**Background**

A rental firm hires out small underwater vehicles (ROVs) with an electric grabber arm. Its customers recover ropes, tools and lost gear, knock the arm against steelwork and often return it unrinsed. The firm needs a two-jaw grabber claw, without a motor of its own, for that arm. The maker is a subsea equipment shop with machining, sheet-metal, welding and plastics printing, and outside foundries, forges, moulders and coaters.

**Goals**

- Grip a 20 mm rope or handle with 378 N at the middle of the jaws.
- Keep thinner ropes captive in the shut jaws.
- Open at least 115 mm between the tips.
- Lift 38 kg now and then.
- Last 20,000 cycles, each stalling the arm open and shut.
- Let the depot change worn parts with hex keys and a vice.
- Works cost below €600 at 150 claws a year.

**Constraints**

- Reach at most 175 mm ahead of the arm's flange at any opening; at most 130 mm wide when shut; at most 330 g in air.
- Sea water to 350 m, -10 to +60 °C.
- The arm's guided rod pushes and pulls up to 3,600 N and holds without power. Its 12 mm shank ends in a shoulder, then 8 mm of M10 x 1.25. The shoulder can move from 3 to 25 mm ahead of the flange. The arm finds both ends by stalling, so the claw must stop it.
- The flange is 43 mm across, with a 24 mm spigot 2.5 mm long, hollow to 19 mm round the rod. Four M4 screws come through it on a 36 mm circle, 27° to each side of one diameter. A 4 mm dowel stands on a 33 mm circle, square to that diameter.
- Existing accessories fit each jaw with three M4 screws in a row, 14 mm apart.

## Design

## What the stalled arm does to the claw

Every grip and every full opening ends with 3,600 N on the rod, so 1,800 N a side is the working load, in both directions. A grip of 378 N at 73.5 mm from a pivot needs 378 x 0.0735 = 27.8 N m on each jaw. Friction in wet, gritty joints may reach 0.25, and the grip must survive that.

Heights below count from the flange face.

## Getting from a straight push to two swinging jaws

| Option | At the brief's limits | Result |
|---|---|---|
| One moving jaw against a fixed one | A 142 mm jaw swings 48° for 115 mm and pushes the load, or the floating vehicle, sideways | Out |
| Two jaws on links | Two pinned joints a side; even a 15 mm link, set upright, moves the crosshead 15 mm into the throat or back into the flange | Out |
| Two jaws with straight slots, driven by pins on a crosshead | A slot at 48° when shut stands at 84° after a 36° swing: 1,800 / cos 84° = 17 kN on the pin | Out |
| Two jaws with arched slots, driven by pins on a crosshead | The slot flattens from 48° to 8° as the jaw swings, so it stays between 44° and 52° to the crosshead | Chosen |

The arch has a radius of 21 mm. The greatest force on a shoe in a normal grip comes at 15° of swing: 1,800 / sin 37.7° = 2.94 kN.

The pivots stand at x = ±34 mm, 10.5 mm up; the drive pins at x = ±22 mm, 17 mm up when shut. With friction in the slot each jaw gets 29.5 N m. The pivot takes about 2 kN x 0.25 x 3 mm = 1.5 N m of it. That leaves 28.0 / 0.0735 = 381 N. The shoe also rocks on its pin, about half as fast as the jaw swings, which takes another 2.2 kN x 0.25 x 2.7 mm x 0.54 = 0.8 N m. That brings the grip down to 27.2 / 0.0735 = 370 N, 2% short. At a friction of 0.2 it is 28.5 / 0.0735 = 388 N. Leverage improves as the jaws open.

A swing of 36.3° opens the tips to 131.6 mm and uses 18.8 mm of rod travel. The rod's shoulder runs from 4.5 to 23.3 mm ahead of the flange, inside the arm's range. The jaws' flat inner faces meet as the closed stop; the inner end of each slot stops the shoe as the open one.

## Keeping a thin rope in

Tips that merely meet part as soon as the jaws spring. I let them cross: one jaw ends in a finger, the other in a fork. Each jaw must then swing about 9.5° before a gap opens between the tips. The concave edges shut round a lens 18 mm wide and 65 mm high, so a 20 mm bar is squeezed at its middle. Thinner rope is captive but may run loose.

The finger is 9.5 mm thick at its foot and the fork's gap 11 mm wide just past its round floor, which leaves about 0.7 mm a side at the tightest place. The gap widens to 16.5 mm at the tips and the finger thins to 5 mm, so they find each other despite worn pivots. Screwed-on prongs would save thick plate, but their seams would trap salt and their screws could loosen. The fork is one piece with its jaw.

## Jaws light enough to carry

The two jaws weigh about 0.18 kg in aluminium. In stainless steel they would weigh 0.18 x 8.0 / 2.7 = 0.53 kg, over the whole limit. Titanium would suit the sea but not the cost aim. So they are 6061-T6, with windows between 6.3 mm ribs. A strut between the windows and two bosses carry the accessory holes, 4.5 mm in diameter.

The roots are thinned to 6.2 mm to pass between the yoke's cheeks and the crosshead's lugs. I estimate their peak stress at 232 MPa, against a yield of at least 240 MPa.

## Shoes, pins and pivots

A round pin would press on a line in the slot. A curved shoe spreads the load: 2,940 / (6 x 6.2) = 79 MPa on the hard-anodised flank. It turns on a stainless sleeve carried in both lugs.

Each lug has only 1.75 mm of metal between the seat and its end, because the yoke's ear stands 0.5 mm beyond. I estimate 285 MPa at the seat in a grip, too much for 6061. The crosshead is therefore 7075.

A pivot sees up to 2.6 kN in a normal grip. On a 6 mm shoulder across the 8.4 mm slot that gives at most 2,600 x 8.4 / 4 / 21.1 = 259 MPa, against 500 MPa for cold-drawn 316. One flanged bush carries each jaw: 2,600 / (5.6 x 6) = 77 MPa over the length backed by the jaw, between the seat's chamfers. PEEK has a compressive strength of about 120 MPa and hardly swells in water, as nylon would. The whole stall force on one jaw would double the pressure to about 155 MPa, so the bush must be enlarged until that load, a lift and 40,000 stalls stay within its maker's limit at 60 °C. With a flanged bush from each face, each would block a punch for the other, and worn ones would have to be cut or prised out. So the bush stands 0.8 mm out of the far face, and a thrust washer pressed on that end serves as the second flange; the yoke's cheek keeps it there. Flange and washer, both 14 mm across, steady the jaw against sideways loads.

## Holding on to the flange

On the open stop the pivots pull 3,600 N away from the flange, 0.9 kN a screw before prying. I turn the yoke so that the flange's screw pairs straddle the jaws' slots, as near the pivots as the pattern allows. Two dowel holes let the claw go on either way round.

## Making 150 a year

Dies or patterns for two different jaws would have to be paid for by 150 claws a year. Every piece made for the claw is cut from stock, and both jaws share one root, slot and lower window.

| Piece | Count | Material | Process and what it asks |
|---|---|---|---|
| Yoke | 1 | Aluminium 6061-T6 | Milled from 30 mm plate; side-cut slots run out at 31.5 mm radius |
| Crosshead | 1 | Aluminium 7075-T6 grade, ordered in the overaged T7351 temper | Milled from 30 mm plate; 2.5 mm inner corners |
| Single jaw | 1 | Aluminium 6061-T6 | Milled from 15 mm plate, from both faces |
| Forked jaw | 1 | Aluminium 6061-T6 | Milled from 30 mm plate, then on edge for the gap |
| Pivot screw | 2 | Stainless steel 316 | Turned; socket drilled, then broached |
| Drive sleeve | 2 | Stainless steel 316 | Turned and tapped; socket broached |
| Drive shoe | 2 | Stainless steel 316 | Milled from bar, reamed, PTFE coated |
| Pivot bush | 2 | PEEK with solid lubricant | Bought |
| Thrust washer | 2 | PEEK with solid lubricant | Bought, cut to order |
| Drive screw, M3 x 6 | 2 | Stainless steel 316 | Bought, ISO 7380 |

The aluminium is hard anodised, slots and thrust faces included. Threads and round seats are masked; marine jointing paste or thread locker fills those that hold steel. The claw floods freely, so depth loads no seal, and it has no cable or hose.

## Assembly and depot work

1. Press a bush into each jaw and a thrust washer on to the bush's end, then lay a shoe in the jaw's slot.
2. Slide each root into the crosshead, push the sleeve through lugs and shoe, and fit its drive screw from the other face.
3. Lower jaws and crosshead into the yoke and fit the pivot screws from opposite faces.
4. Spin the claw onto the extended rod up to the shoulder, turn it back to the dowel and bolt the flange.

A push on a loosened drive screw ejects its sleeve with the claw still on the arm. Spare bushes come with a 7.5 mm punch and a ring: in the vice, the punch goes through the washer and presses the worn bush out into the ring.

## Check against the brief

| Target | Verdict |
|---|---|
| 378 N at the middle of the jaws | Missed by 2% at friction 0.25: 370 N with the jaws shut, and about 205 N at the tips; met at friction 0.2, with 388 N. The pivots and the yoke's ears must move 1.5 mm outward, for 1.1 mm more rod travel: (27.2 + 1.8 x 1.5) / 0.0735 = 407 N. Without friction that lever raises each jaw's moment from 34.6 to 37.3 N m, and the stress in its root to about 232 x 37.3 / 34.6 = 250 MPa, past yield, so the roots must be strengthened with it. Pivots and sleeves 1 mm larger in radius would take (0.5 + 0.3) / 0.0735 = 11 N of it, so the grip must be measured |
| Thin rope captive | Met; below 18 mm it is not squeezed |
| Opening 115 mm | Met: 131.6 mm |
| Lift 38 kg now and then | Not yet safe: a slippery bar can wedge the jaws apart and put an estimated 4.7 kN on a shoe, with slight local yielding, and a dropped load can hurt someone. Jaw roots, crosshead lugs, drive sleeves and pivot screws must be strengthened until they bear this with a lifting margin, within the 40 g to spare. The arm's rod, known only to bear 3.6 kN, must be shown to hold the 2 x 4.7 x sin 42° = 6.3 kN that such a bar puts on it |
| 20,000 cycles | Missed on the estimate: life is estimated at 27,000 full stalls or more, but 20,000 cycles hold 40,000, and sea water shortens it. The yoke too needs more metal, round its mounting threads, until every piece outlasts 40,000 in sea water |
| Depot repair | Met, with 2, 2.5 and 3 mm keys, a vice, and the punch and ring that come with the spare bushes |
| €600 | Not costed; stock plate, no dies, the shared jaw root and aluminium instead of titanium serve it, but every piece, coating and hour of assembly must be priced at 150 a year before release |
| Reach 175 mm | Met: 158 mm in mid-swing, 147.5 mm shut |
| Width 130 mm | Met: 113 mm |
| 330 g | Met as drawn, on the estimate of 290 g; to be weighed with the stronger parts, which may use up the rest |
| Sea water, 350 m, -10 to +60 °C | To be tested |
| Rod, flange and accessories | Met: 18.8 mm of travel; all patterns match |

Weak spots still open:

- The jaw roots and the mouths of the yoke's mounting threads work close to yield until they are strengthened.
- The yoke has only about 0.9 mm of wall outside each pivot screw's counterbore; it must be thickened when the ears move outward.
- The claw is not sized for the whole stall force on one jaw, as when steelwork blocks it. Its loaded pieces must be sized for 3,600 N a side, as the grip needs the arm's full force.
- 7075 pits more readily than 6061, so rinsing matters, yet claws often come back unrinsed. The crosshead must be tested with salt left to dry on it, and change metal if it pits.
- Shoe and sleeve are both 316 and may gall once the PTFE wears through; one of them must become a steel that resists galling, such as Nitronic 60.

Next steps, none of them yet in the model that follows; both hold up its release:

1. Size the stronger parts, bushes included, with the pivots in their new place, and price the claw.
2. Proof-load a claw on its arm, measure its grip with wet grit in the joints, then run it for 20,000 cycles in sea water.

design.py (build123d, millimetres) builds the pieces and their assembly, and ends with product, the parts list, where each made piece names the folder of its shop programs. Its other words: bodies: what moves as one, the first standing still; joins: how the copies of a body hold; joints: a tree, each at 0 in the pose drawn; stops: copies that meet at the end of a range; loops: pins that close a linkage; order: each copy with the way it comes from, and how far; show: about six seconds of the product at work; stands: false if it is held, hung or bolted down; mounted: what a wall, door or bench holds; hosted: borne by the machine named in part_of; part_of: the larger machine; yearly: how many are made in a year; spec: the ratings, loads, sizes and flows of such a product; tools: tool points with their payload; tolerances: datums, sizes and fits that matter, by piece.

FILE: design.py
"""Two-jaw interlocking grabber head for the electric arm of a small ROV.

The arm's rod pushes the crosshead out; the shoes on its sleeves run up the arched slots in the jaws' roots and swing the jaws open.
Heights count from the collar's mounting face. Both jaws are drawn as the right-hand one, closed.
"""
from math import acos, asin, atan2, cos, degrees, hypot, radians, sin, tan

from build123d import *


# Linkage
OPENING = 131.6  # between the tips
PIVOT_X, PIVOT_Z = 34, 10.5
PIN_X, PIN_Z = 22, 17  # drive pins, jaws closed
SLOT_ANGLE, SLOT_R = 48, 21  # rise of the slots at the pins; they flatten as far as the jaws swing, so the shoes press alike at any opening
GRIP_N = 378  # rated grip
ROD_N = 3600
LEAD_IN, SCREW_CHAMFER, PIN_CHAMFER = 0.4, 0.3, 0.5  # of bores and forks, of screws, seats and bushes, of pins
THREAD_LEAD = 0.1  # how far a countersink goes beyond its thread where a shoulder bears round it

# Jaws
PLATE_T, ROOT_T = 9.5, 6.2
BACK_X, BACK_Z, BACK_R = -34.5, 56, 91  # arc of the back
GRIP_X, GRIP_Z, GRIP_R = -55, 84, 64  # arc of the gripping edge
PRONG_TIP, FINGER_TIP, TIP_R = (-19, 143), (-17, 142), 4.5  # centres and radius of the tips
RIB_W = 6.3
STRUT_W, STRUT_ANGLE = 7, 8
WINDOW_R, WINDOW_BLEND_R, WINDOW_HEEL_R = 3.5, 5, 10
SILL_Z, SILL_ANGLE = 50, 30  # lower edge of the lower window, where it would cross the middle
HOLE_X, HOLE_Z, HOLE_PITCH, HOLE_COUNT = 17, 77.5, 14, 3
HOLE_D, BOSS_R = 4.5, 6.5  # ISO 273 clearance for the M4 screws of accessories
STEP_Z, STEP_ANGLE, STEP_BEND_X, STEP_R = 42.5, 34, 25, 25  # step down to the root: straight, then round the yoke's ear
TOE_Z, ROOT_ANGLE, KEEL_Z = 18, 48, 2.5  # the root's lower edge leaves a rail under the slot that bears the arm's stall force
TOE_R, BELLY_R, HEEL_R = 3, 25, 9  # the three corners of that edge, from the middle out
SLOT_W, SLOT_CORNER_R = 7.8, 2.5
SLOT_OVERRUN = 1.5  # degrees of its arc, so that the jaws meet before the shoe ends its slot
SHOE_L, SHOE_BORE, SHOE_PLAY = 11, 5.55, 0.15  # bore and play leave room for the coats

# Fork and finger: "reach" is measured along the tips, square to the fork's shoulder
TIP_ANGLE = 42
FORK_W = 22.5
SHOULDER_REACH, SHOULDER_ANGLE, SHOULDER_R = 70.5, 18, 1
SHOULDER_RIB_W = 3.5  # between the shoulder and the upper window
GAP_REACH, GAP_W, GAP_TIP_W = 83, 11, 16.5
FINGER_TIP_T = 5  # the tapers lead the finger into the fork, whatever the pivots' play

# Yoke
YOKE_R, YOKE_W = 41, 28
COLLAR_D, COLLAR_H = 43, 11
EAR_X, EAR_H, EAR_R = 27, 20.5, 2  # inner face, height and inner radii of the ears
EAR_LEAN, EAR_TOP_R, EAR_FOOT_R = 10, 2.5, 1.5
CHEEK_SLOT_FLOOR, CHEEK_SLOT_R = 1.6, 31.5  # floor and run-out of the slots for the jaws
ROD_WAY_D, ROD_WAY_SINK = 19, 3  # the crosshead's boss passes it without touching, and the boss's root lies in the countersink

# Mounting face: the arm's flange is bolted to it from behind, centred by its spigot and clocked by its dowel
NOSE_D, NOSE_DEPTH = 24, 3  # H8 seat for the spigot
MOUNT_PCD, MOUNT_ANGLE = 36, 27  # a screw on each side of each slot, as near the pivots as may be: their pull on the open stop bends the collar
MOUNT_THREAD_D, MOUNT_PITCH, MOUNT_THREAD_L, MOUNT_DRILL_L = 4, 0.7, 7.5, 9  # ISO M4, blind, for the arm's socket screws
DOWEL_PCD, DOWEL_D, DOWEL_DEPTH = 33, 4, 6  # H7 for an ISO 2338 pin; two holes, half a turn apart

# Pivots
BUSH_BORE, BUSH_D, BUSH_L = 6, 8, 8  # it stands out of the root's far face, to carry the thrust washer
FLANGE_D, FLANGE_T = 14, 1  # of bush and thrust washer: wide, as they bear on the cheeks when a load tilts the jaw
END_PLAY, RUNNING_PLAY, BUSH_OVERSIZE = 0.2, 0.05, 0.08  # the anodising takes up 0.08 of the end play
BUSH_FREE_BORE = BUSH_BORE + RUNNING_PLAY + BUSH_OVERSIZE  # as bought; pressed into its H7 seat, the bore closes by the oversize, to E10
SEAT_PLAY = 0.01  # pivot screws and sleeves are fitted to their reamed seats
CHEEK_GAP = ROOT_T + 2 * FLANGE_T + END_PLAY
COUNTERBORE_D = 6.8
COUNTERBORE_DEPTH, COUNTERBORE_CONE = 7.2, 118  # the cone leads the screw in; its head stays clear of it
PIVOT_HEAD_D, PIVOT_HEAD_H, PIVOT_KEY, PIVOT_KEY_DEPTH = 6.5, 3.5, 3, 2  # socket for an ISO 2936 key
PIVOT_PILOT_D, PIVOT_PILOT_DEPTH = 3.1, 2.5  # pilot and chip room for the broach
PIVOT_SHOULDER_D, PIVOT_SHOULDER_L = BUSH_BORE - SEAT_PLAY, 14
PIVOT_LEAD = 0.6  # length of the shoulder's lead-in, which clears the unreamed end of the seat
PIVOT_SEAT_Y = CHEEK_GAP / 2 + 2.5  # the shoulder enters the far cheek, and takes the shear off the neck
PIVOT_THREAD_D, PIVOT_PITCH, PIVOT_THREAD_L = 4, 0.7, 7  # ISO M4
PIVOT_NECK_D, PIVOT_NECK_L = 3.1, 1.8

# Crosshead
CROSSHEAD_Z, CROSSHEAD_H, CROSSHEAD_L = 12, 11, 53
FLAT_L, FLANK_X, LUG_W = 22, 17.5, 17  # the middle is as wide as the yoke
FLANK_R, LUG_R = 2.5, 2
LUG_GAP, FLOOR_PLAY = ROOT_T + 0.4, 0.5
RIDGE_Z = TOE_Z - FLOOR_PLAY / cos(radians(ROOT_ANGLE))  # where the floors under the two roots meet
# The arm's rod guides the crosshead: its shank lies in the socket and takes the side loads, and its shoulder stops on the socket's floor
ROD_D, ROD_SOCKET_L = 12, 4  # H7
ROD_THREAD_D, ROD_PITCH, ROD_THREAD_L = 10, 1.25, 8  # ISO 261 fine thread; at this length the rod's chamfered tip clears the jaws' toes
ROD_TAP_L, ROD_DRILL_L = ROD_SOCKET_L + ROD_THREAD_L + 2 * ROD_PITCH, 17  # from the boss's face
ROD_BOSS_D, ROD_BOSS_Z, ROD_BOSS_R = ROD_WAY_D - 1, 0.5, 4  # the boss reaches down through the collar; its root is well rounded, as the rod's force reverses there
DRIVE_SCREW_D, DRIVE_PITCH, DRIVE_SCREW_L, DRIVE_HOLE_D = 3, 0.5, 6, 3.2  # ISO M3, in an ISO 273 fine clearance hole
SLEEVE_SEAT_D, SEAT_FLOOR_T = 5.5, 1  # the sleeve goes through one lug and deep into the other, where its screw draws it to the floor
SLEEVE_D, SLEEVE_L = SLEEVE_SEAT_D - SEAT_PLAY, LUG_W - SEAT_FLOOR_T - PIN_CHAMFER  # its end lies just inside the lug, at the full diameter
WAIST_D, WAIST_L = SLEEVE_SEAT_D - RUNNING_PLAY, 7.8  # the shoe turns on it; it reaches into the lugs, to keep the load off the seats' edges
WAIST_Z = LUG_W / 2 - SEAT_FLOOR_T  # its middle, from the sleeve's tapped end
SLEEVE_LEAD = 0.7  # length of the lead-in, which clears the unreamed end of the seat
SLEEVE_THREAD_L, SLEEVE_DRILL_L = 6, 7  # solid beyond that; a push on the loosened screw ejects it
SLEEVE_KEY, SLEEVE_KEY_DEPTH, SLEEVE_PILOT_D, SLEEVE_PILOT_DEPTH = 2.5, 1.6, 2.6, 2  # socket for an ISO 2936 key that holds it against the screw

# Swing that gives the opening, and the rod's travel for it
TIP_X, TIP_Z = ((prong + finger) / 2 for prong, finger in zip(PRONG_TIP, FINGER_TIP))
TIP_ARM = hypot(TIP_X - PIVOT_X, TIP_Z - PIVOT_Z)
SWING = degrees(asin((OPENING / 2 + TIP_R - PIVOT_X) / TIP_ARM) + asin((PIVOT_X - TIP_X) / TIP_ARM))
PIVOT, PIN = Vector(PIVOT_X, PIVOT_Z), Vector(PIN_X, PIN_Z)
SHOE_SHUT = 90 - SLOT_ANGLE  # bearing of the shoe from the centre of its slot
SLOT_CENTRE = PIN - Vector(SLOT_R, 0).rotate(Axis.Z, SHOE_SHUT)
SWUNG_CENTRE = PIVOT + (SLOT_CENTRE - PIVOT).rotate(Axis.Z, -SWING)
PIN_BEARING = degrees(acos((PIN_X - SWUNG_CENTRE.X) / SLOT_R))
SHOE_OPEN = PIN_BEARING + SWING
STROKE = SWUNG_CENTRE.Y + SLOT_R * sin(radians(PIN_BEARING)) - PIN_Z

FAR, PAST = 200, 5  # length of cuts that run right through, and how far others run past an edge
ON_BASE = (Align.CENTER, Align.CENTER, Align.MIN)


def way(angle):
    """Unit vector in a sketch, so many degrees from its x axis."""
    return Vector(cos(radians(angle)), sin(radians(angle)))


MOUNT_HOLES = [way(end + side * MOUNT_ANGLE) * MOUNT_PCD / 2 for end in (0, 180) for side in (-1, 1)]
DOWEL_HOLES = [way(side * 90) * DOWEL_PCD / 2 for side in (1, -1)]
HOLES = [(HOLE_X, HOLE_Z + (k - (HOLE_COUNT - 1) / 2) * HOLE_PITCH) for k in range(HOLE_COUNT)]
# The jaw seen along the fork's shoulder: x is the reach, y the thickness
TIP_PLANE = Plane(origin=(0, 0, 0), x_dir=(-sin(radians(TIP_ANGLE)), 0, cos(radians(TIP_ANGLE))), z_dir=(cos(radians(TIP_ANGLE)), 0, sin(radians(TIP_ANGLE))))
TIP_REACH = TIP_PLANE.x_dir.dot(Vector(TIP_X, 0, TIP_Z)) + TIP_R
FINGER_SLOPE = (PLATE_T - FINGER_TIP_T) / 2 / (TIP_REACH - GAP_REACH)


def nearest(shapes, point):
    return shapes.sort_by_distance(point)[0]


def jaw_outline(forked):
    """Back, tip, gripping edge, stop face and root."""
    back, grip, tip = Vector(BACK_X, BACK_Z), Vector(GRIP_X, GRIP_Z), Vector(PRONG_TIP if forked else FINGER_TIP)
    bearing = lambda v: degrees(atan2(v.Y, v.X))
    over = way(bearing(tip - back) - degrees(acos((BACK_R - TIP_R) / (tip - back).length)))
    under = way(bearing(tip - grip) - degrees(acos((GRIP_R + TIP_R) / (tip - grip).length)))
    lens_foot = grip + way(-degrees(acos(-GRIP_X / GRIP_R))) * GRIP_R
    toe, belly = Vector(0, TOE_Z), Vector((TOE_Z - KEEL_Z) / tan(radians(ROOT_ANGLE)), KEEL_Z)
    heel = back + way(degrees(asin((KEEL_Z - BACK_Z) / BACK_R))) * BACK_R
    with BuildSketch() as outline:
        with BuildLine():
            ThreePointArc(heel, back + way(0) * BACK_R, back + over * BACK_R)
            Line(back + over * BACK_R, tip + over * TIP_R)
            ThreePointArc(tip + over * TIP_R, tip + way(180) * TIP_R, tip - under * TIP_R)
            Line(tip - under * TIP_R, grip + under * GRIP_R)
            ThreePointArc(grip + under * GRIP_R, grip + way(0) * GRIP_R, lens_foot)
            Polyline(lens_foot, toe, belly, heel)
        make_face()
        for corner, radius in ((toe, TOE_R), (belly, BELLY_R), (heel, HEEL_R)):
            fillet(nearest(outline.vertices(), corner), radius)
    return outline.sketch


def jaw_windows(forked):
    """The two windows: drawn smaller by their corner radius, then grown by it."""
    with BuildSketch() as windows:
        with Locations((BACK_X, BACK_Z)):
            Circle(BACK_R - RIB_W - WINDOW_R)
        with Locations((GRIP_X, GRIP_Z)):
            Circle(GRIP_R + RIB_W + WINDOW_R, mode=Mode.SUBTRACT)
        with Locations(Vector(0, SILL_Z) + way(90 - SILL_ANGLE) * WINDOW_R):
            Rectangle(2 * FAR, FAR, rotation=-SILL_ANGLE, align=(Align.CENTER, Align.MAX), mode=Mode.SUBTRACT)
        with Locations((HOLE_X, HOLE_Z)):
            Rectangle(2 * FAR, STRUT_W + 2 * WINDOW_R, rotation=-STRUT_ANGLE, mode=Mode.SUBTRACT)
        with Locations(HOLES[0], HOLES[-1]):
            Circle(BOSS_R + WINDOW_R, mode=Mode.SUBTRACT)
        if forked:
            with Locations(way(90 + TIP_ANGLE) * (SHOULDER_REACH - SHOULDER_RIB_W - WINDOW_R)):
                Rectangle(2 * FAR, FAR, rotation=TIP_ANGLE, align=(Align.CENTER, Align.MIN), mode=Mode.SUBTRACT)
        fillet(windows.vertices().sort_by(Axis.Y)[0], WINDOW_HEEL_R - WINDOW_R)
        lower, upper = windows.faces().sort_by(Axis.Y)
        soft = [lower.vertices().sort_by(Axis.X)[0], upper.vertices().sort_by(Axis.X)[-1]]
        soft.append(upper.vertices().sort_by(Axis.Y)[-1] if forked else nearest(upper.vertices(), (0, HOLES[-1][1])))
        fillet(soft, WINDOW_BLEND_R - WINDOW_R)
        offset(amount=WINDOW_R)
    return windows.sketch


def root_relief():
    """Where the jaw is thinned to pass between the cheeks and the crosshead's lugs."""
    bend = Vector(STEP_BEND_X, STEP_Z - STEP_BEND_X * tan(radians(STEP_ANGLE)))
    start = Vector(0, STEP_Z) - way(-STEP_ANGLE) * PAST
    with BuildSketch() as relief:
        with BuildLine():
            Line(start, bend)
            arc = JernArc(bend, way(-STEP_ANGLE), STEP_R, 90)
            Polyline(arc @ 1, ((arc @ 1).X, 0), (start.X, 0), start)
        make_face()
    return relief.sketch


def arch(centre, width, first, last):
    """What a shoe of that width sweeps between two bearings from the centre."""
    with BuildSketch() as sweep:
        with Locations(centre):
            Circle(SLOT_R + width / 2)
            Circle(SLOT_R - width / 2, mode=Mode.SUBTRACT)
        for bearing, turn, edge in ((first, -90, Align.MIN), (last, 90, Align.MAX)):
            with Locations(centre + way(bearing + turn) * SHOE_L / 2):
                Rectangle(FAR, FAR, rotation=bearing, align=(Align.MIN, edge), mode=Mode.INTERSECT)
        fillet(sweep.vertices(), SLOT_CORNER_R)
    return sweep.sketch


def drive_slot():
    """Its inner end is the stop for the open jaws."""
    return arch(SLOT_CENTRE, SLOT_W, SHOE_SHUT - SLOT_OVERRUN, SHOE_OPEN)


def shoe_outline():
    """Round its bore; the slot's centre lies toward -y."""
    return arch(Vector(0, -SLOT_R), SLOT_W - SHOE_PLAY, 90, 90)


def fork_gap():
    """The gap between the prongs, in TIP_PLANE: a round floor and flanks that open toward the tips."""
    flare = atan2((GAP_TIP_W - GAP_W) / 2, TIP_REACH - GAP_REACH - GAP_W / 2)
    side = Vector(GAP_REACH + GAP_W / 2, 0) + way(90 + degrees(flare)) * GAP_W / 2
    mouth = side + way(degrees(flare)) * (TIP_REACH - GAP_REACH)
    with BuildSketch() as gap:
        with BuildLine():
            ThreePointArc(side, (GAP_REACH, 0), (side.X, -side.Y))
            Polyline(side, mouth, (mouth.X, -mouth.Y), (side.X, -side.Y))
        make_face()
    return gap.sketch


def jaw_plate(thickness, forked):
    """What both jaws share: outline, windows, thinned root, slot, bush seat and accessory holes."""
    with BuildPart() as plate:
        extrude(Plane.XZ * jaw_outline(forked), amount=thickness / 2, both=True)
        extrude(Plane.XZ * jaw_windows(forked), amount=thickness, both=True, mode=Mode.SUBTRACT)
        extrude(Plane.XZ * drive_slot(), amount=thickness, both=True, mode=Mode.SUBTRACT)
        for side in (1, -1):
            extrude(Plane.XZ.offset(side * ROOT_T / 2) * root_relief(), amount=thickness, dir=(0, -side, 0), mode=Mode.SUBTRACT)
        with BuildSketch(Plane.XZ):
            with Locations(*HOLES):
                Circle(HOLE_D / 2)
            with Locations((PIVOT_X, PIVOT_Z)):
                Circle(BUSH_D / 2)  # H7
        extrude(amount=thickness, both=True, mode=Mode.SUBTRACT)
        seat = plate.edges().filter_by(GeomType.CIRCLE).filter_by(lambda e: e.is_closed and abs(e.radius - BUSH_D / 2) < 0.01)
        chamfer(seat, SCREW_CHAMFER)
    return plate.part


def make_single_jaw():
    with BuildPart() as jaw:
        add(jaw_plate(PLATE_T, forked=False))
        with BuildSketch(TIP_PLANE):  # the finger thins toward its tip
            Polygon((GAP_REACH, PLATE_T / 2), (TIP_REACH + PAST, FINGER_TIP_T / 2 - PAST * FINGER_SLOPE), (TIP_REACH + PAST, PLATE_T), (GAP_REACH, PLATE_T), align=None)
            mirror(about=Plane.XZ)
        extrude(amount=FAR, mode=Mode.SUBTRACT)
    return jaw.part


def make_forked_jaw():
    with BuildPart() as jaw:
        add(jaw_plate(FORK_W, forked=True))
        with BuildSketch(TIP_PLANE) as flanks:  # below the fork's shoulder the jaw is a plate
            foot = Vector(SHOULDER_REACH, PLATE_T / 2)
            top = foot + way(90 - SHOULDER_ANGLE) * FORK_W
            Polygon((-FAR, foot.Y), foot, top, (-FAR, top.Y), align=None)
            fillet(nearest(flanks.vertices(), foot), SHOULDER_R)
            mirror(about=Plane.XZ)
        extrude(amount=FAR, mode=Mode.SUBTRACT)
        extrude(TIP_PLANE * fork_gap(), amount=FAR, both=True, mode=Mode.SUBTRACT)
    return jaw.part


def ear_section():
    """Half the section of the round that the yoke's ends lie on."""
    top = (YOKE_R - (EAR_H - PIVOT_Z) * tan(radians(EAR_LEAN)), EAR_H)
    with BuildSketch() as section:
        Polygon((0, 0), (YOKE_R, 0), (YOKE_R, PIVOT_Z), top, (0, EAR_H), align=None)
        fillet(nearest(section.vertices(), top), EAR_TOP_R)
        fillet(nearest(section.vertices(), (YOKE_R, 0)), EAR_FOOT_R)
        fillet(nearest(section.vertices(), (YOKE_R, PIVOT_Z)), YOKE_R)
    return section.sketch


def yoke_plan():
    """Bar and collar, before the ends are rounded."""
    with BuildSketch() as plan:
        Rectangle(FAR, YOKE_W)
        Circle(COLLAR_D / 2)
        fillet(plan.vertices().filter_by_position(Axis.X, -COLLAR_D / 2, COLLAR_D / 2).filter_by(lambda v: abs(abs(v.Y) - YOKE_W / 2) < 0.01), FLANK_R)  # the cutter's radius
    return plan.sketch


def cheek_slots():
    """Their floors are flat under the ears, and rise toward the middle to clear the seat for the arm's spigot."""
    with BuildSketch() as slots:
        with Locations((EAR_X + YOKE_R / 2, CHEEK_SLOT_FLOOR + CHEEK_SLOT_R)):
            SlotCenterToCenter(YOKE_R, 2 * CHEEK_SLOT_R)
        mirror(about=Plane.YZ)
    return slots.sketch


def fork_lead_in(gap, top):
    """Section of the chamfers along the mouth of a slot."""
    with BuildSketch() as section:
        Polygon((-gap / 2, top - LEAD_IN), (gap / 2, top - LEAD_IN), (gap / 2 + LEAD_IN, top), (-gap / 2 - LEAD_IN, top), align=None)
    return section.sketch


def mouth(at, outward):
    """The place of a hole that opens that way."""
    return Plane(origin=at, z_dir=outward).location


def make_yoke():
    with BuildPart() as yoke:
        revolve(Plane.XZ * ear_section(), Axis.Z)
        extrude(yoke_plan(), amount=FAR, both=True, mode=Mode.INTERSECT)
        with BuildSketch(Plane.XZ) as saddle:  # room for the crosshead between the ears
            Polygon((-EAR_X, COLLAR_H), (EAR_X, COLLAR_H), (EAR_X, EAR_H), (FAR, EAR_H), (FAR, FAR), (-FAR, FAR), (-FAR, EAR_H), (-EAR_X, EAR_H), align=None)
            fillet(saddle.vertices().filter_by_position(Axis.X, -YOKE_R, YOKE_R), EAR_R)
        extrude(amount=COLLAR_D, both=True, mode=Mode.SUBTRACT)
        extrude(Plane.XZ * cheek_slots(), amount=CHEEK_GAP / 2, both=True, mode=Mode.SUBTRACT)
        extrude(Plane.YZ * fork_lead_in(CHEEK_GAP, EAR_H), amount=YOKE_R, both=True, mode=Mode.SUBTRACT)
        with Locations(mouth((0, 0, 0), (0, 0, -1))):
            CounterSinkHole(NOSE_D / 2, NOSE_D / 2 + LEAD_IN, NOSE_DEPTH, 90)
        with Locations((0, 0, COLLAR_H)):
            CounterSinkHole(ROD_WAY_D / 2, ROD_WAY_D / 2 + ROD_WAY_SINK, COLLAR_H, 90)
        for side in (1, -1):  # the pivot screws go in from opposite faces
            with Locations(mouth((side * PIVOT_X, -side * YOKE_W / 2, PIVOT_Z), (0, -side, 0))):
                Hole(COUNTERBORE_D / 2, COUNTERBORE_DEPTH)
                Hole(PIVOT_THREAD_D / 2, YOKE_W)
                with Locations((0, 0, -COUNTERBORE_DEPTH)):
                    CounterSinkHole(BUSH_BORE / 2, COUNTERBORE_D / 2, YOKE_W / 2 + PIVOT_SEAT_Y - COUNTERBORE_DEPTH, COUNTERBORE_CONE)  # H7
        with Locations(*[mouth(at, (0, 0, -1)) for at in MOUNT_HOLES]):
            CounterSinkHole(MOUNT_THREAD_D / 2, MOUNT_THREAD_D / 2 + SCREW_CHAMFER, MOUNT_THREAD_L, 90)
            Hole((MOUNT_THREAD_D - MOUNT_PITCH) / 2, MOUNT_DRILL_L)
        with Locations(*[mouth(at, (0, 0, -1)) for at in DOWEL_HOLES]):
            CounterSinkHole(DOWEL_D / 2, DOWEL_D / 2 + SCREW_CHAMFER, DOWEL_DEPTH, 90)
    return yoke.part


def crosshead_plan():
    half = [(CROSSHEAD_L / 2, LUG_W / 2), (FLANK_X, LUG_W / 2), (FLAT_L / 2, YOKE_W / 2)]
    half += [(-x, y) for x, y in reversed(half)]
    with BuildSketch() as plan:
        Polygon(*half, *[(-x, -y) for x, y in half], align=None)
        fillet(plan.vertices().filter_by_position(Axis.X, -PIN_X, PIN_X), FLANK_R)  # the cutter rounds the inner corners
    return plan.sketch


def make_crosshead():
    top = CROSSHEAD_Z + CROSSHEAD_H
    with BuildPart() as head:
        extrude(Plane.XY.offset(CROSSHEAD_Z) * crosshead_plan(), amount=CROSSHEAD_H, dir=(0, 0, 1))
        fillet(head.edges().filter_by(Axis.Y), LUG_R)
        with Locations((0, 0, ROD_BOSS_Z)):
            Cylinder(ROD_BOSS_D / 2, CROSSHEAD_Z - ROD_BOSS_Z, align=ON_BASE)
        fillet(nearest(head.edges(), (0, ROD_BOSS_D / 2, CROSSHEAD_Z)), ROD_BOSS_R)
        chamfer(head.edges().sort_by(Axis.Z)[0], LEAD_IN)
        with BuildSketch(Plane.XZ):  # slots for the roots; their floors rise to a ridge over the rod
            with Locations((0, RIDGE_Z)):
                Rectangle(FAR, FAR, rotation=-ROOT_ANGLE, align=(Align.CENTER, Align.MIN))
            mirror(about=Plane.YZ)
        extrude(amount=LUG_GAP / 2, both=True, mode=Mode.SUBTRACT)
        extrude(Plane.YZ * fork_lead_in(LUG_GAP, top), amount=CROSSHEAD_L, both=True, mode=Mode.SUBTRACT)
        with Locations(mouth((0, 0, ROD_BOSS_Z), (0, 0, -1))):
            CounterSinkHole(ROD_D / 2, ROD_D / 2 + LEAD_IN, ROD_SOCKET_L, 90)
            with Locations((0, 0, -ROD_SOCKET_L)):
                CounterSinkHole(ROD_THREAD_D / 2, ROD_THREAD_D / 2 + THREAD_LEAD, ROD_TAP_L - ROD_SOCKET_L, 90)
            Hole((ROD_THREAD_D - ROD_PITCH) / 2, ROD_DRILL_L)
        for side in (1, -1):  # the sleeves go in from opposite faces
            with Locations(mouth((side * PIN_X, side * LUG_W / 2, PIN_Z), (0, side, 0))):
                CounterSinkHole(SLEEVE_SEAT_D / 2, SLEEVE_SEAT_D / 2 + SCREW_CHAMFER, LUG_W - SEAT_FLOOR_T, 90)  # H7
                Hole(DRIVE_HOLE_D / 2, LUG_W)
    return head.part


def make_pivot_screw():
    """Shoulder screw; z = 0 is the end of the shoulder, which seats in the far cheek."""
    top = PIVOT_SHOULDER_L + PIVOT_HEAD_H
    with BuildPart() as screw:
        with Locations((0, 0, PIVOT_SHOULDER_L)):
            Cylinder(PIVOT_HEAD_D / 2, PIVOT_HEAD_H, align=ON_BASE)
        chamfer(screw.edges().sort_by(Axis.Z)[-1], SCREW_CHAMFER)
        Cylinder(PIVOT_SHOULDER_D / 2, PIVOT_SHOULDER_L, align=ON_BASE)
        end = screw.faces().sort_by(Axis.Z)[0]
        chamfer(end.edges(), PIN_CHAMFER, PIVOT_LEAD, reference=end)
        with Locations((0, 0, -PIVOT_THREAD_L)):
            Cylinder(PIVOT_NECK_D / 2, PIVOT_THREAD_L, align=ON_BASE)
            Cylinder(PIVOT_THREAD_D / 2, PIVOT_THREAD_L - PIVOT_NECK_L, align=ON_BASE)
        chamfer(screw.edges().sort_by(Axis.Z)[0], (PIVOT_THREAD_D - PIVOT_NECK_D) / 2)
        with BuildSketch(Plane.XY.offset(top)):
            RegularPolygon(PIVOT_KEY / 2, 6, major_radius=False)
        extrude(amount=-PIVOT_KEY_DEPTH, mode=Mode.SUBTRACT)
        with Locations((0, 0, top)):
            Hole(PIVOT_PILOT_D / 2, PIVOT_PILOT_DEPTH)
    return screw.part


def make_drive_sleeve():
    """z = 0 is the tapped end, which seats in the lug."""
    with BuildPart() as sleeve:
        Cylinder(SLEEVE_D / 2, SLEEVE_L, align=ON_BASE)
        end = sleeve.faces().sort_by(Axis.Z)[0]
        chamfer(end.edges(), SCREW_CHAMFER, SLEEVE_LEAD, reference=end)
        chamfer(sleeve.edges().sort_by(Axis.Z)[-1], SCREW_CHAMFER)
        with BuildSketch(Plane.XY.offset(WAIST_Z)):
            Circle(SLEEVE_D)
            Circle(WAIST_D / 2, mode=Mode.SUBTRACT)
        extrude(amount=WAIST_L / 2, both=True, mode=Mode.SUBTRACT)
        with Locations(mouth((0, 0, 0), (0, 0, -1))):
            CounterSinkHole(DRIVE_SCREW_D / 2, DRIVE_SCREW_D / 2 + THREAD_LEAD, SLEEVE_THREAD_L, 90)
            Hole((DRIVE_SCREW_D - DRIVE_PITCH) / 2, SLEEVE_DRILL_L)
        with BuildSketch(Plane.XY.offset(SLEEVE_L)):
            RegularPolygon(SLEEVE_KEY / 2, 6, major_radius=False)
        extrude(amount=-SLEEVE_KEY_DEPTH, mode=Mode.SUBTRACT)
        with Locations((0, 0, SLEEVE_L)):
            Hole(SLEEVE_PILOT_D / 2, SLEEVE_PILOT_DEPTH)
    return sleeve.part


def make_drive_shoe():
    """It turns on the sleeve and slides in the jaw's slot."""
    with BuildPart() as shoe:  # the crosshead's lugs keep it in the slot
        extrude(shoe_outline(), amount=ROOT_T / 2, both=True)
        Hole(SHOE_BORE / 2)  # H7
        chamfer(shoe.edges().filter_by(lambda e: e.is_closed), SCREW_CHAMFER)
    return shoe.part


def make_bush():
    """Bought flanged bush, before it is pressed in; the flange seats on z = 0."""
    with BuildPart() as bush:
        with Locations((0, 0, FLANGE_T - BUSH_L)):
            Cylinder((BUSH_D + BUSH_OVERSIZE) / 2, BUSH_L, align=ON_BASE)
        chamfer(bush.edges().sort_by(Axis.Z)[0], SCREW_CHAMFER)
        Cylinder(FLANGE_D / 2, FLANGE_T, align=ON_BASE)
        with Locations((0, 0, FLANGE_T)):
            CounterSinkHole(BUSH_FREE_BORE / 2, BUSH_FREE_BORE / 2 + SCREW_CHAMFER, BUSH_L, 90)
    return bush.part


def make_thrust_washer():
    """Pressed on the bush's far end, it seats on z = 0; a punch through it drives the bush out."""
    with BuildPart() as washer:
        with BuildSketch():
            Circle(FLANGE_D / 2)
            Circle(BUSH_D / 2, mode=Mode.SUBTRACT)
        extrude(amount=FLANGE_T)
    return washer.part


def make_drive_screw():
    """ISO 7380 M3 button head."""
    head_d, head_h, rim, crown_d, key, key_depth = 5.7, 1.65, 0.25, 2.6, 2, 1.1
    with BuildPart() as screw:
        with BuildSketch(Plane.XZ):
            with BuildLine():
                Polyline((crown_d / 2, head_h), (0, head_h), (0, -DRIVE_SCREW_L), (DRIVE_SCREW_D / 2 - SCREW_CHAMFER, -DRIVE_SCREW_L), (DRIVE_SCREW_D / 2, SCREW_CHAMFER - DRIVE_SCREW_L), (DRIVE_SCREW_D / 2, 0), (head_d / 2, 0), (head_d / 2, rim))
                RadiusArc((head_d / 2, rim), (crown_d / 2, head_h), -head_d / 2)
            make_face()
        revolve(axis=Axis.Z)
        with BuildSketch(Plane.XY.offset(head_h)):
            RegularPolygon(key / 2, 6, major_radius=False)
        extrude(amount=-key_depth, mode=Mode.SUBTRACT)
    return screw.part


if __name__ == "__main__":
    bush, thrust_washer, shoe, sleeve, pivot_screw, drive_screw = make_bush(), make_thrust_washer(), make_drive_shoe(), make_drive_sleeve(), make_pivot_screw(), make_drive_screw()
    assembly = Compound(children=[
        Location() * make_yoke(),  # Yoke-1
        Location() * make_crosshead(),  # Crosshead-1
        Location() * make_single_jaw(),  # Single jaw-1
        Location((0, 0, 0), (0, 0, 180)) * make_forked_jaw(),  # Forked jaw-1
        *[mouth((side * PIVOT_X, -ROOT_T / 2, PIVOT_Z), (0, -1, 0)) * bush for side in (1, -1)],  # Pivot bush
        *[mouth((side * PIVOT_X, ROOT_T / 2, PIVOT_Z), (0, 1, 0)) * thrust_washer for side in (1, -1)],  # Thrust washer
        *[mouth((side * PIVOT_X, side * PIVOT_SEAT_Y, PIVOT_Z), (0, -side, 0)) * pivot_screw for side in (1, -1)],  # Pivot screw
        *[Location((side * PIN_X, 0, PIN_Z), (90, 0, -side * SLOT_ANGLE)) * shoe for side in (1, -1)],  # Drive shoe
        *[mouth((side * PIN_X, side * (SEAT_FLOOR_T - LUG_W / 2), PIN_Z), (0, side, 0)) * sleeve for side in (1, -1)],  # Drive sleeve
        *[mouth((side * PIN_X, -side * LUG_W / 2, PIN_Z), (0, -side, 0)) * drive_screw for side in (1, -1)],  # Drive screw
    ])

ALUMINIUM = {"material": "aluminium 6061-T6", "finish": "black anodised aluminium"}  # hard anodised, slots and thrust faces too; only threads and round seats are masked
# The crosshead's lugs take the whole stall force on short edges. Its masked seats and thread get a trivalent passivation (MIL-DTL-5541 type II)
STRONG_ALUMINIUM = {**ALUMINIUM, "material": "aluminium 7075-T6"}  # plate in temper T7351, which resists stress corrosion in sea water, with a proof stress of 390 MPa
STAINLESS = {"material": "stainless steel 316", "finish": "stainless steel"}  # pivot screws and sleeves are of cold-drawn bar, EN 10088-3 +C800 with a proof stress of 500 MPa
JAWS = [("single jaw", "Single jaw-1", 1, 1), ("forked jaw", "Forked jaw-1", 2, -1)]  # body, copy, number of its small pieces, side

product = {
    "name": "Two-jaw ROV grabber head",
    "yearly": 150,
    # The head has no motor, cable or board: it is sold for the arm, whose rod drives it and holds the grip without power.
    # It is spun onto the extended rod as far as the shoulder, turned back to the dowel, and bolted to the arm's flange.
    "part_of": "electric grabber arm of an ROV",
    "stands": False,
    "mounted": ["Yoke-1"],  # on the arm's flange, whose four screws and dowel also keep the head from turning off the rod
    "pieces": {
        "Yoke": {"folder": "yoke", **ALUMINIUM, "threads": [{"male": False, "d": PIVOT_THREAD_D, "pitch": PIVOT_PITCH, "from": [side * PIVOT_X, side * PIVOT_SEAT_Y, PIVOT_Z], "to": [side * PIVOT_X, side * YOKE_W / 2, PIVOT_Z]} for side in (1, -1)]},
        "Crosshead": {"folder": "crosshead", **STRONG_ALUMINIUM},
        "Single jaw": {"folder": "single_jaw", **ALUMINIUM},
        "Forked jaw": {"folder": "forked_jaw", **ALUMINIUM},
        "Pivot screw": {"folder": "pivot_screw", **STAINLESS, "threads": [{"male": True, "d": PIVOT_THREAD_D, "pitch": PIVOT_PITCH, "from": [0, 0, -PIVOT_NECK_L], "to": [0, 0, -PIVOT_THREAD_L]}]},  # tightened to 0.8 N m
        "Drive sleeve": {"folder": "drive_sleeve", **STAINLESS, "threads": [{"male": False, "d": DRIVE_SCREW_D, "pitch": DRIVE_PITCH, "from": [0, 0, 0], "to": [0, 0, SLEEVE_THREAD_L]}]},
        "Drive shoe": {"folder": "drive_shoe", **STAINLESS, "finish": "black PTFE paint"},
        "Pivot bush": {"bought": f"flanged plain bush {BUSH_BORE} x {BUSH_D} x {BUSH_L}, flange {FLANGE_D}, high-load plastic", "material": "PEEK with solid lubricant", "finish": "black plastic", "grams": 0.4},
        "Thrust washer": {"bought": f"thrust washer {BUSH_D} x {FLANGE_D} x {FLANGE_T}, high-load plastic", "material": "PEEK with solid lubricant", "finish": "black plastic", "grams": 0.15},
        "Drive screw": {"bought": f"ISO7380 M{DRIVE_SCREW_D}x{DRIVE_SCREW_L}", **STAINLESS},  # class A4-70, tightened to 0.8 N m
    },
    "tolerances": {
        "Pivot screw": {"features": [{"at": [PIVOT_SHOULDER_D / 2, 0, PIVOT_SHOULDER_L / 2], "size": [0, SEAT_PLAY], "ra": 0.8}]},
        "Drive sleeve": {"features": [{"at": [SLEEVE_D / 2, 0, z], "size": [0, SEAT_PLAY]} for z in ((WAIST_Z - WAIST_L / 2) / 2, (WAIST_Z + WAIST_L / 2 + SLEEVE_L) / 2)]},
    },
    "bodies": {
        "yoke": ["Yoke-1", "Pivot screw-1", "Pivot screw-2"],
        "crosshead": ["Crosshead-1", "Drive sleeve-1", "Drive sleeve-2", "Drive screw-1", "Drive screw-2"],
        **{body: [jaw, f"Pivot bush-{n}", f"Thrust washer-{n}"] for body, jaw, n, side in JAWS},
        **{f"{body} shoe": [f"Drive shoe-{n}"] for body, jaw, n, side in JAWS},
    },
    # Pivot and drive screws take a medium threadlocker on their threads. Wherever steel lies in bare aluminium (shoulders, sleeves,
    # the arm's rod, dowel and screws), a PTFE marine jointing paste fills the gap and keeps the sea water out. Neither is listed
    "joins": [join for body, jaw, n, side in JAWS for join in ([f"Pivot bush-{n}", jaw, "press"], [f"Thrust washer-{n}", f"Pivot bush-{n}", "press"])],
    "joints": [
        {"name": "rod", "type": "slide", "on": "yoke", "moves": "crosshead", "at": [0, 0, CROSSHEAD_Z], "axis": [0, 0, 1], "range": [0, STROKE], "hosted": True},  # the rod and its guide are the arm's
        *[{"name": body, "type": "hinge", "on": "yoke", "moves": body, "at": [side * PIVOT_X, 0, PIVOT_Z], "axis": [0, side, 0], "range": [0, SWING]} for body, jaw, n, side in JAWS],
        *[{"name": f"{body} shoe", "type": "hinge", "on": body, "moves": f"{body} shoe", "at": [side * SLOT_CENTRE.X, 0, SLOT_CENTRE.Y], "axis": [0, -side, 0], "range": [0, SHOE_OPEN - SHOE_SHUT]} for body, jaw, n, side in JAWS],  # along the slot, about its centre
    ],
    "loops": [{"between": [f"{body} shoe", "crosshead"], "at": [side * PIN_X, 0, PIN_Z], "axis": [0, 1, 0]} for body, jaw, n, side in JAWS],
    "stops": [
        {"joint": "rod", "at": 0, "between": ["Single jaw-1", "Forked jaw-1"]},
        *[{"joint": "rod", "at": STROKE, "between": [f"Drive shoe-{n}", jaw]} for body, jaw, n, side in JAWS],
    ],
    "order": [
        {"put": ["Yoke-1"]},
        {"group": "claw", "steps": [
            {"put": ["Crosshead-1"]},
            *[step for body, jaw, n, side in JAWS for step in (
                {"group": body, "steps": [
                    {"put": [jaw]},
                    {"put": [f"Pivot bush-{n}"], "from": [0, -1, 0], "travel": 10},
                    {"put": [f"Thrust washer-{n}"], "from": [0, 1, 0], "travel": 10},
                    {"put": [f"Drive shoe-{n}"], "from": [0, 1, 0], "travel": 10},
                ]},
                {"put": [f"@{body}"], "from": [side, 0, 0], "travel": 70},
                {"put": [f"Drive sleeve-{n}"], "from": [0, side, 0], "travel": 20},
                {"put": [f"Drive screw-{n}"], "from": [0, -side, 0], "travel": 25},
            )],
        ]},
        {"put": ["@claw"], "from": [0, 0, 1], "travel": 30},
        *[{"put": [f"Pivot screw-{n}"], "from": [0, -side, 0], "travel": 35} for body, jaw, n, side in JAWS],
    ],
    "show": [
        {"move": {"rod": STROKE}, "seconds": 2},
        {"move": {"rod": STROKE / 6}, "seconds": 1.5},
        {"move": {"rod": STROKE / 2}, "seconds": 1},
        {"move": {"rod": 0}, "seconds": 1.5},
    ],
    "tools": [{"on": "Single jaw-1", "at": [GRIP_X + GRIP_R, 0, GRIP_Z], "payload_kg": 38}],
    "spec": {
        "grams": 290,
        "mates": [["Crosshead-1", f"M{ROD_THREAD_D}x{ROD_PITCH}"], ["Yoke-1", f"PCD {MOUNT_PCD}"]],
        "work": [{"drive": "rod", "by": "motor", "out": body, "travel": SWING, "newtons": GRIP_N * (GRIP_Z - PIVOT_Z), "rated": ROD_N} for body, jaw, n, side in JAWS],
        "loads": [
            *[{"on": jaw, "newtons": GRIP_N, "way": [side, 0, 0], "at": [side * (GRIP_X + GRIP_R), 0, GRIP_Z]} for body, jaw, n, side in JAWS],
            {"joint": "rod", "newtons": ROD_N},
        ],
    },
}
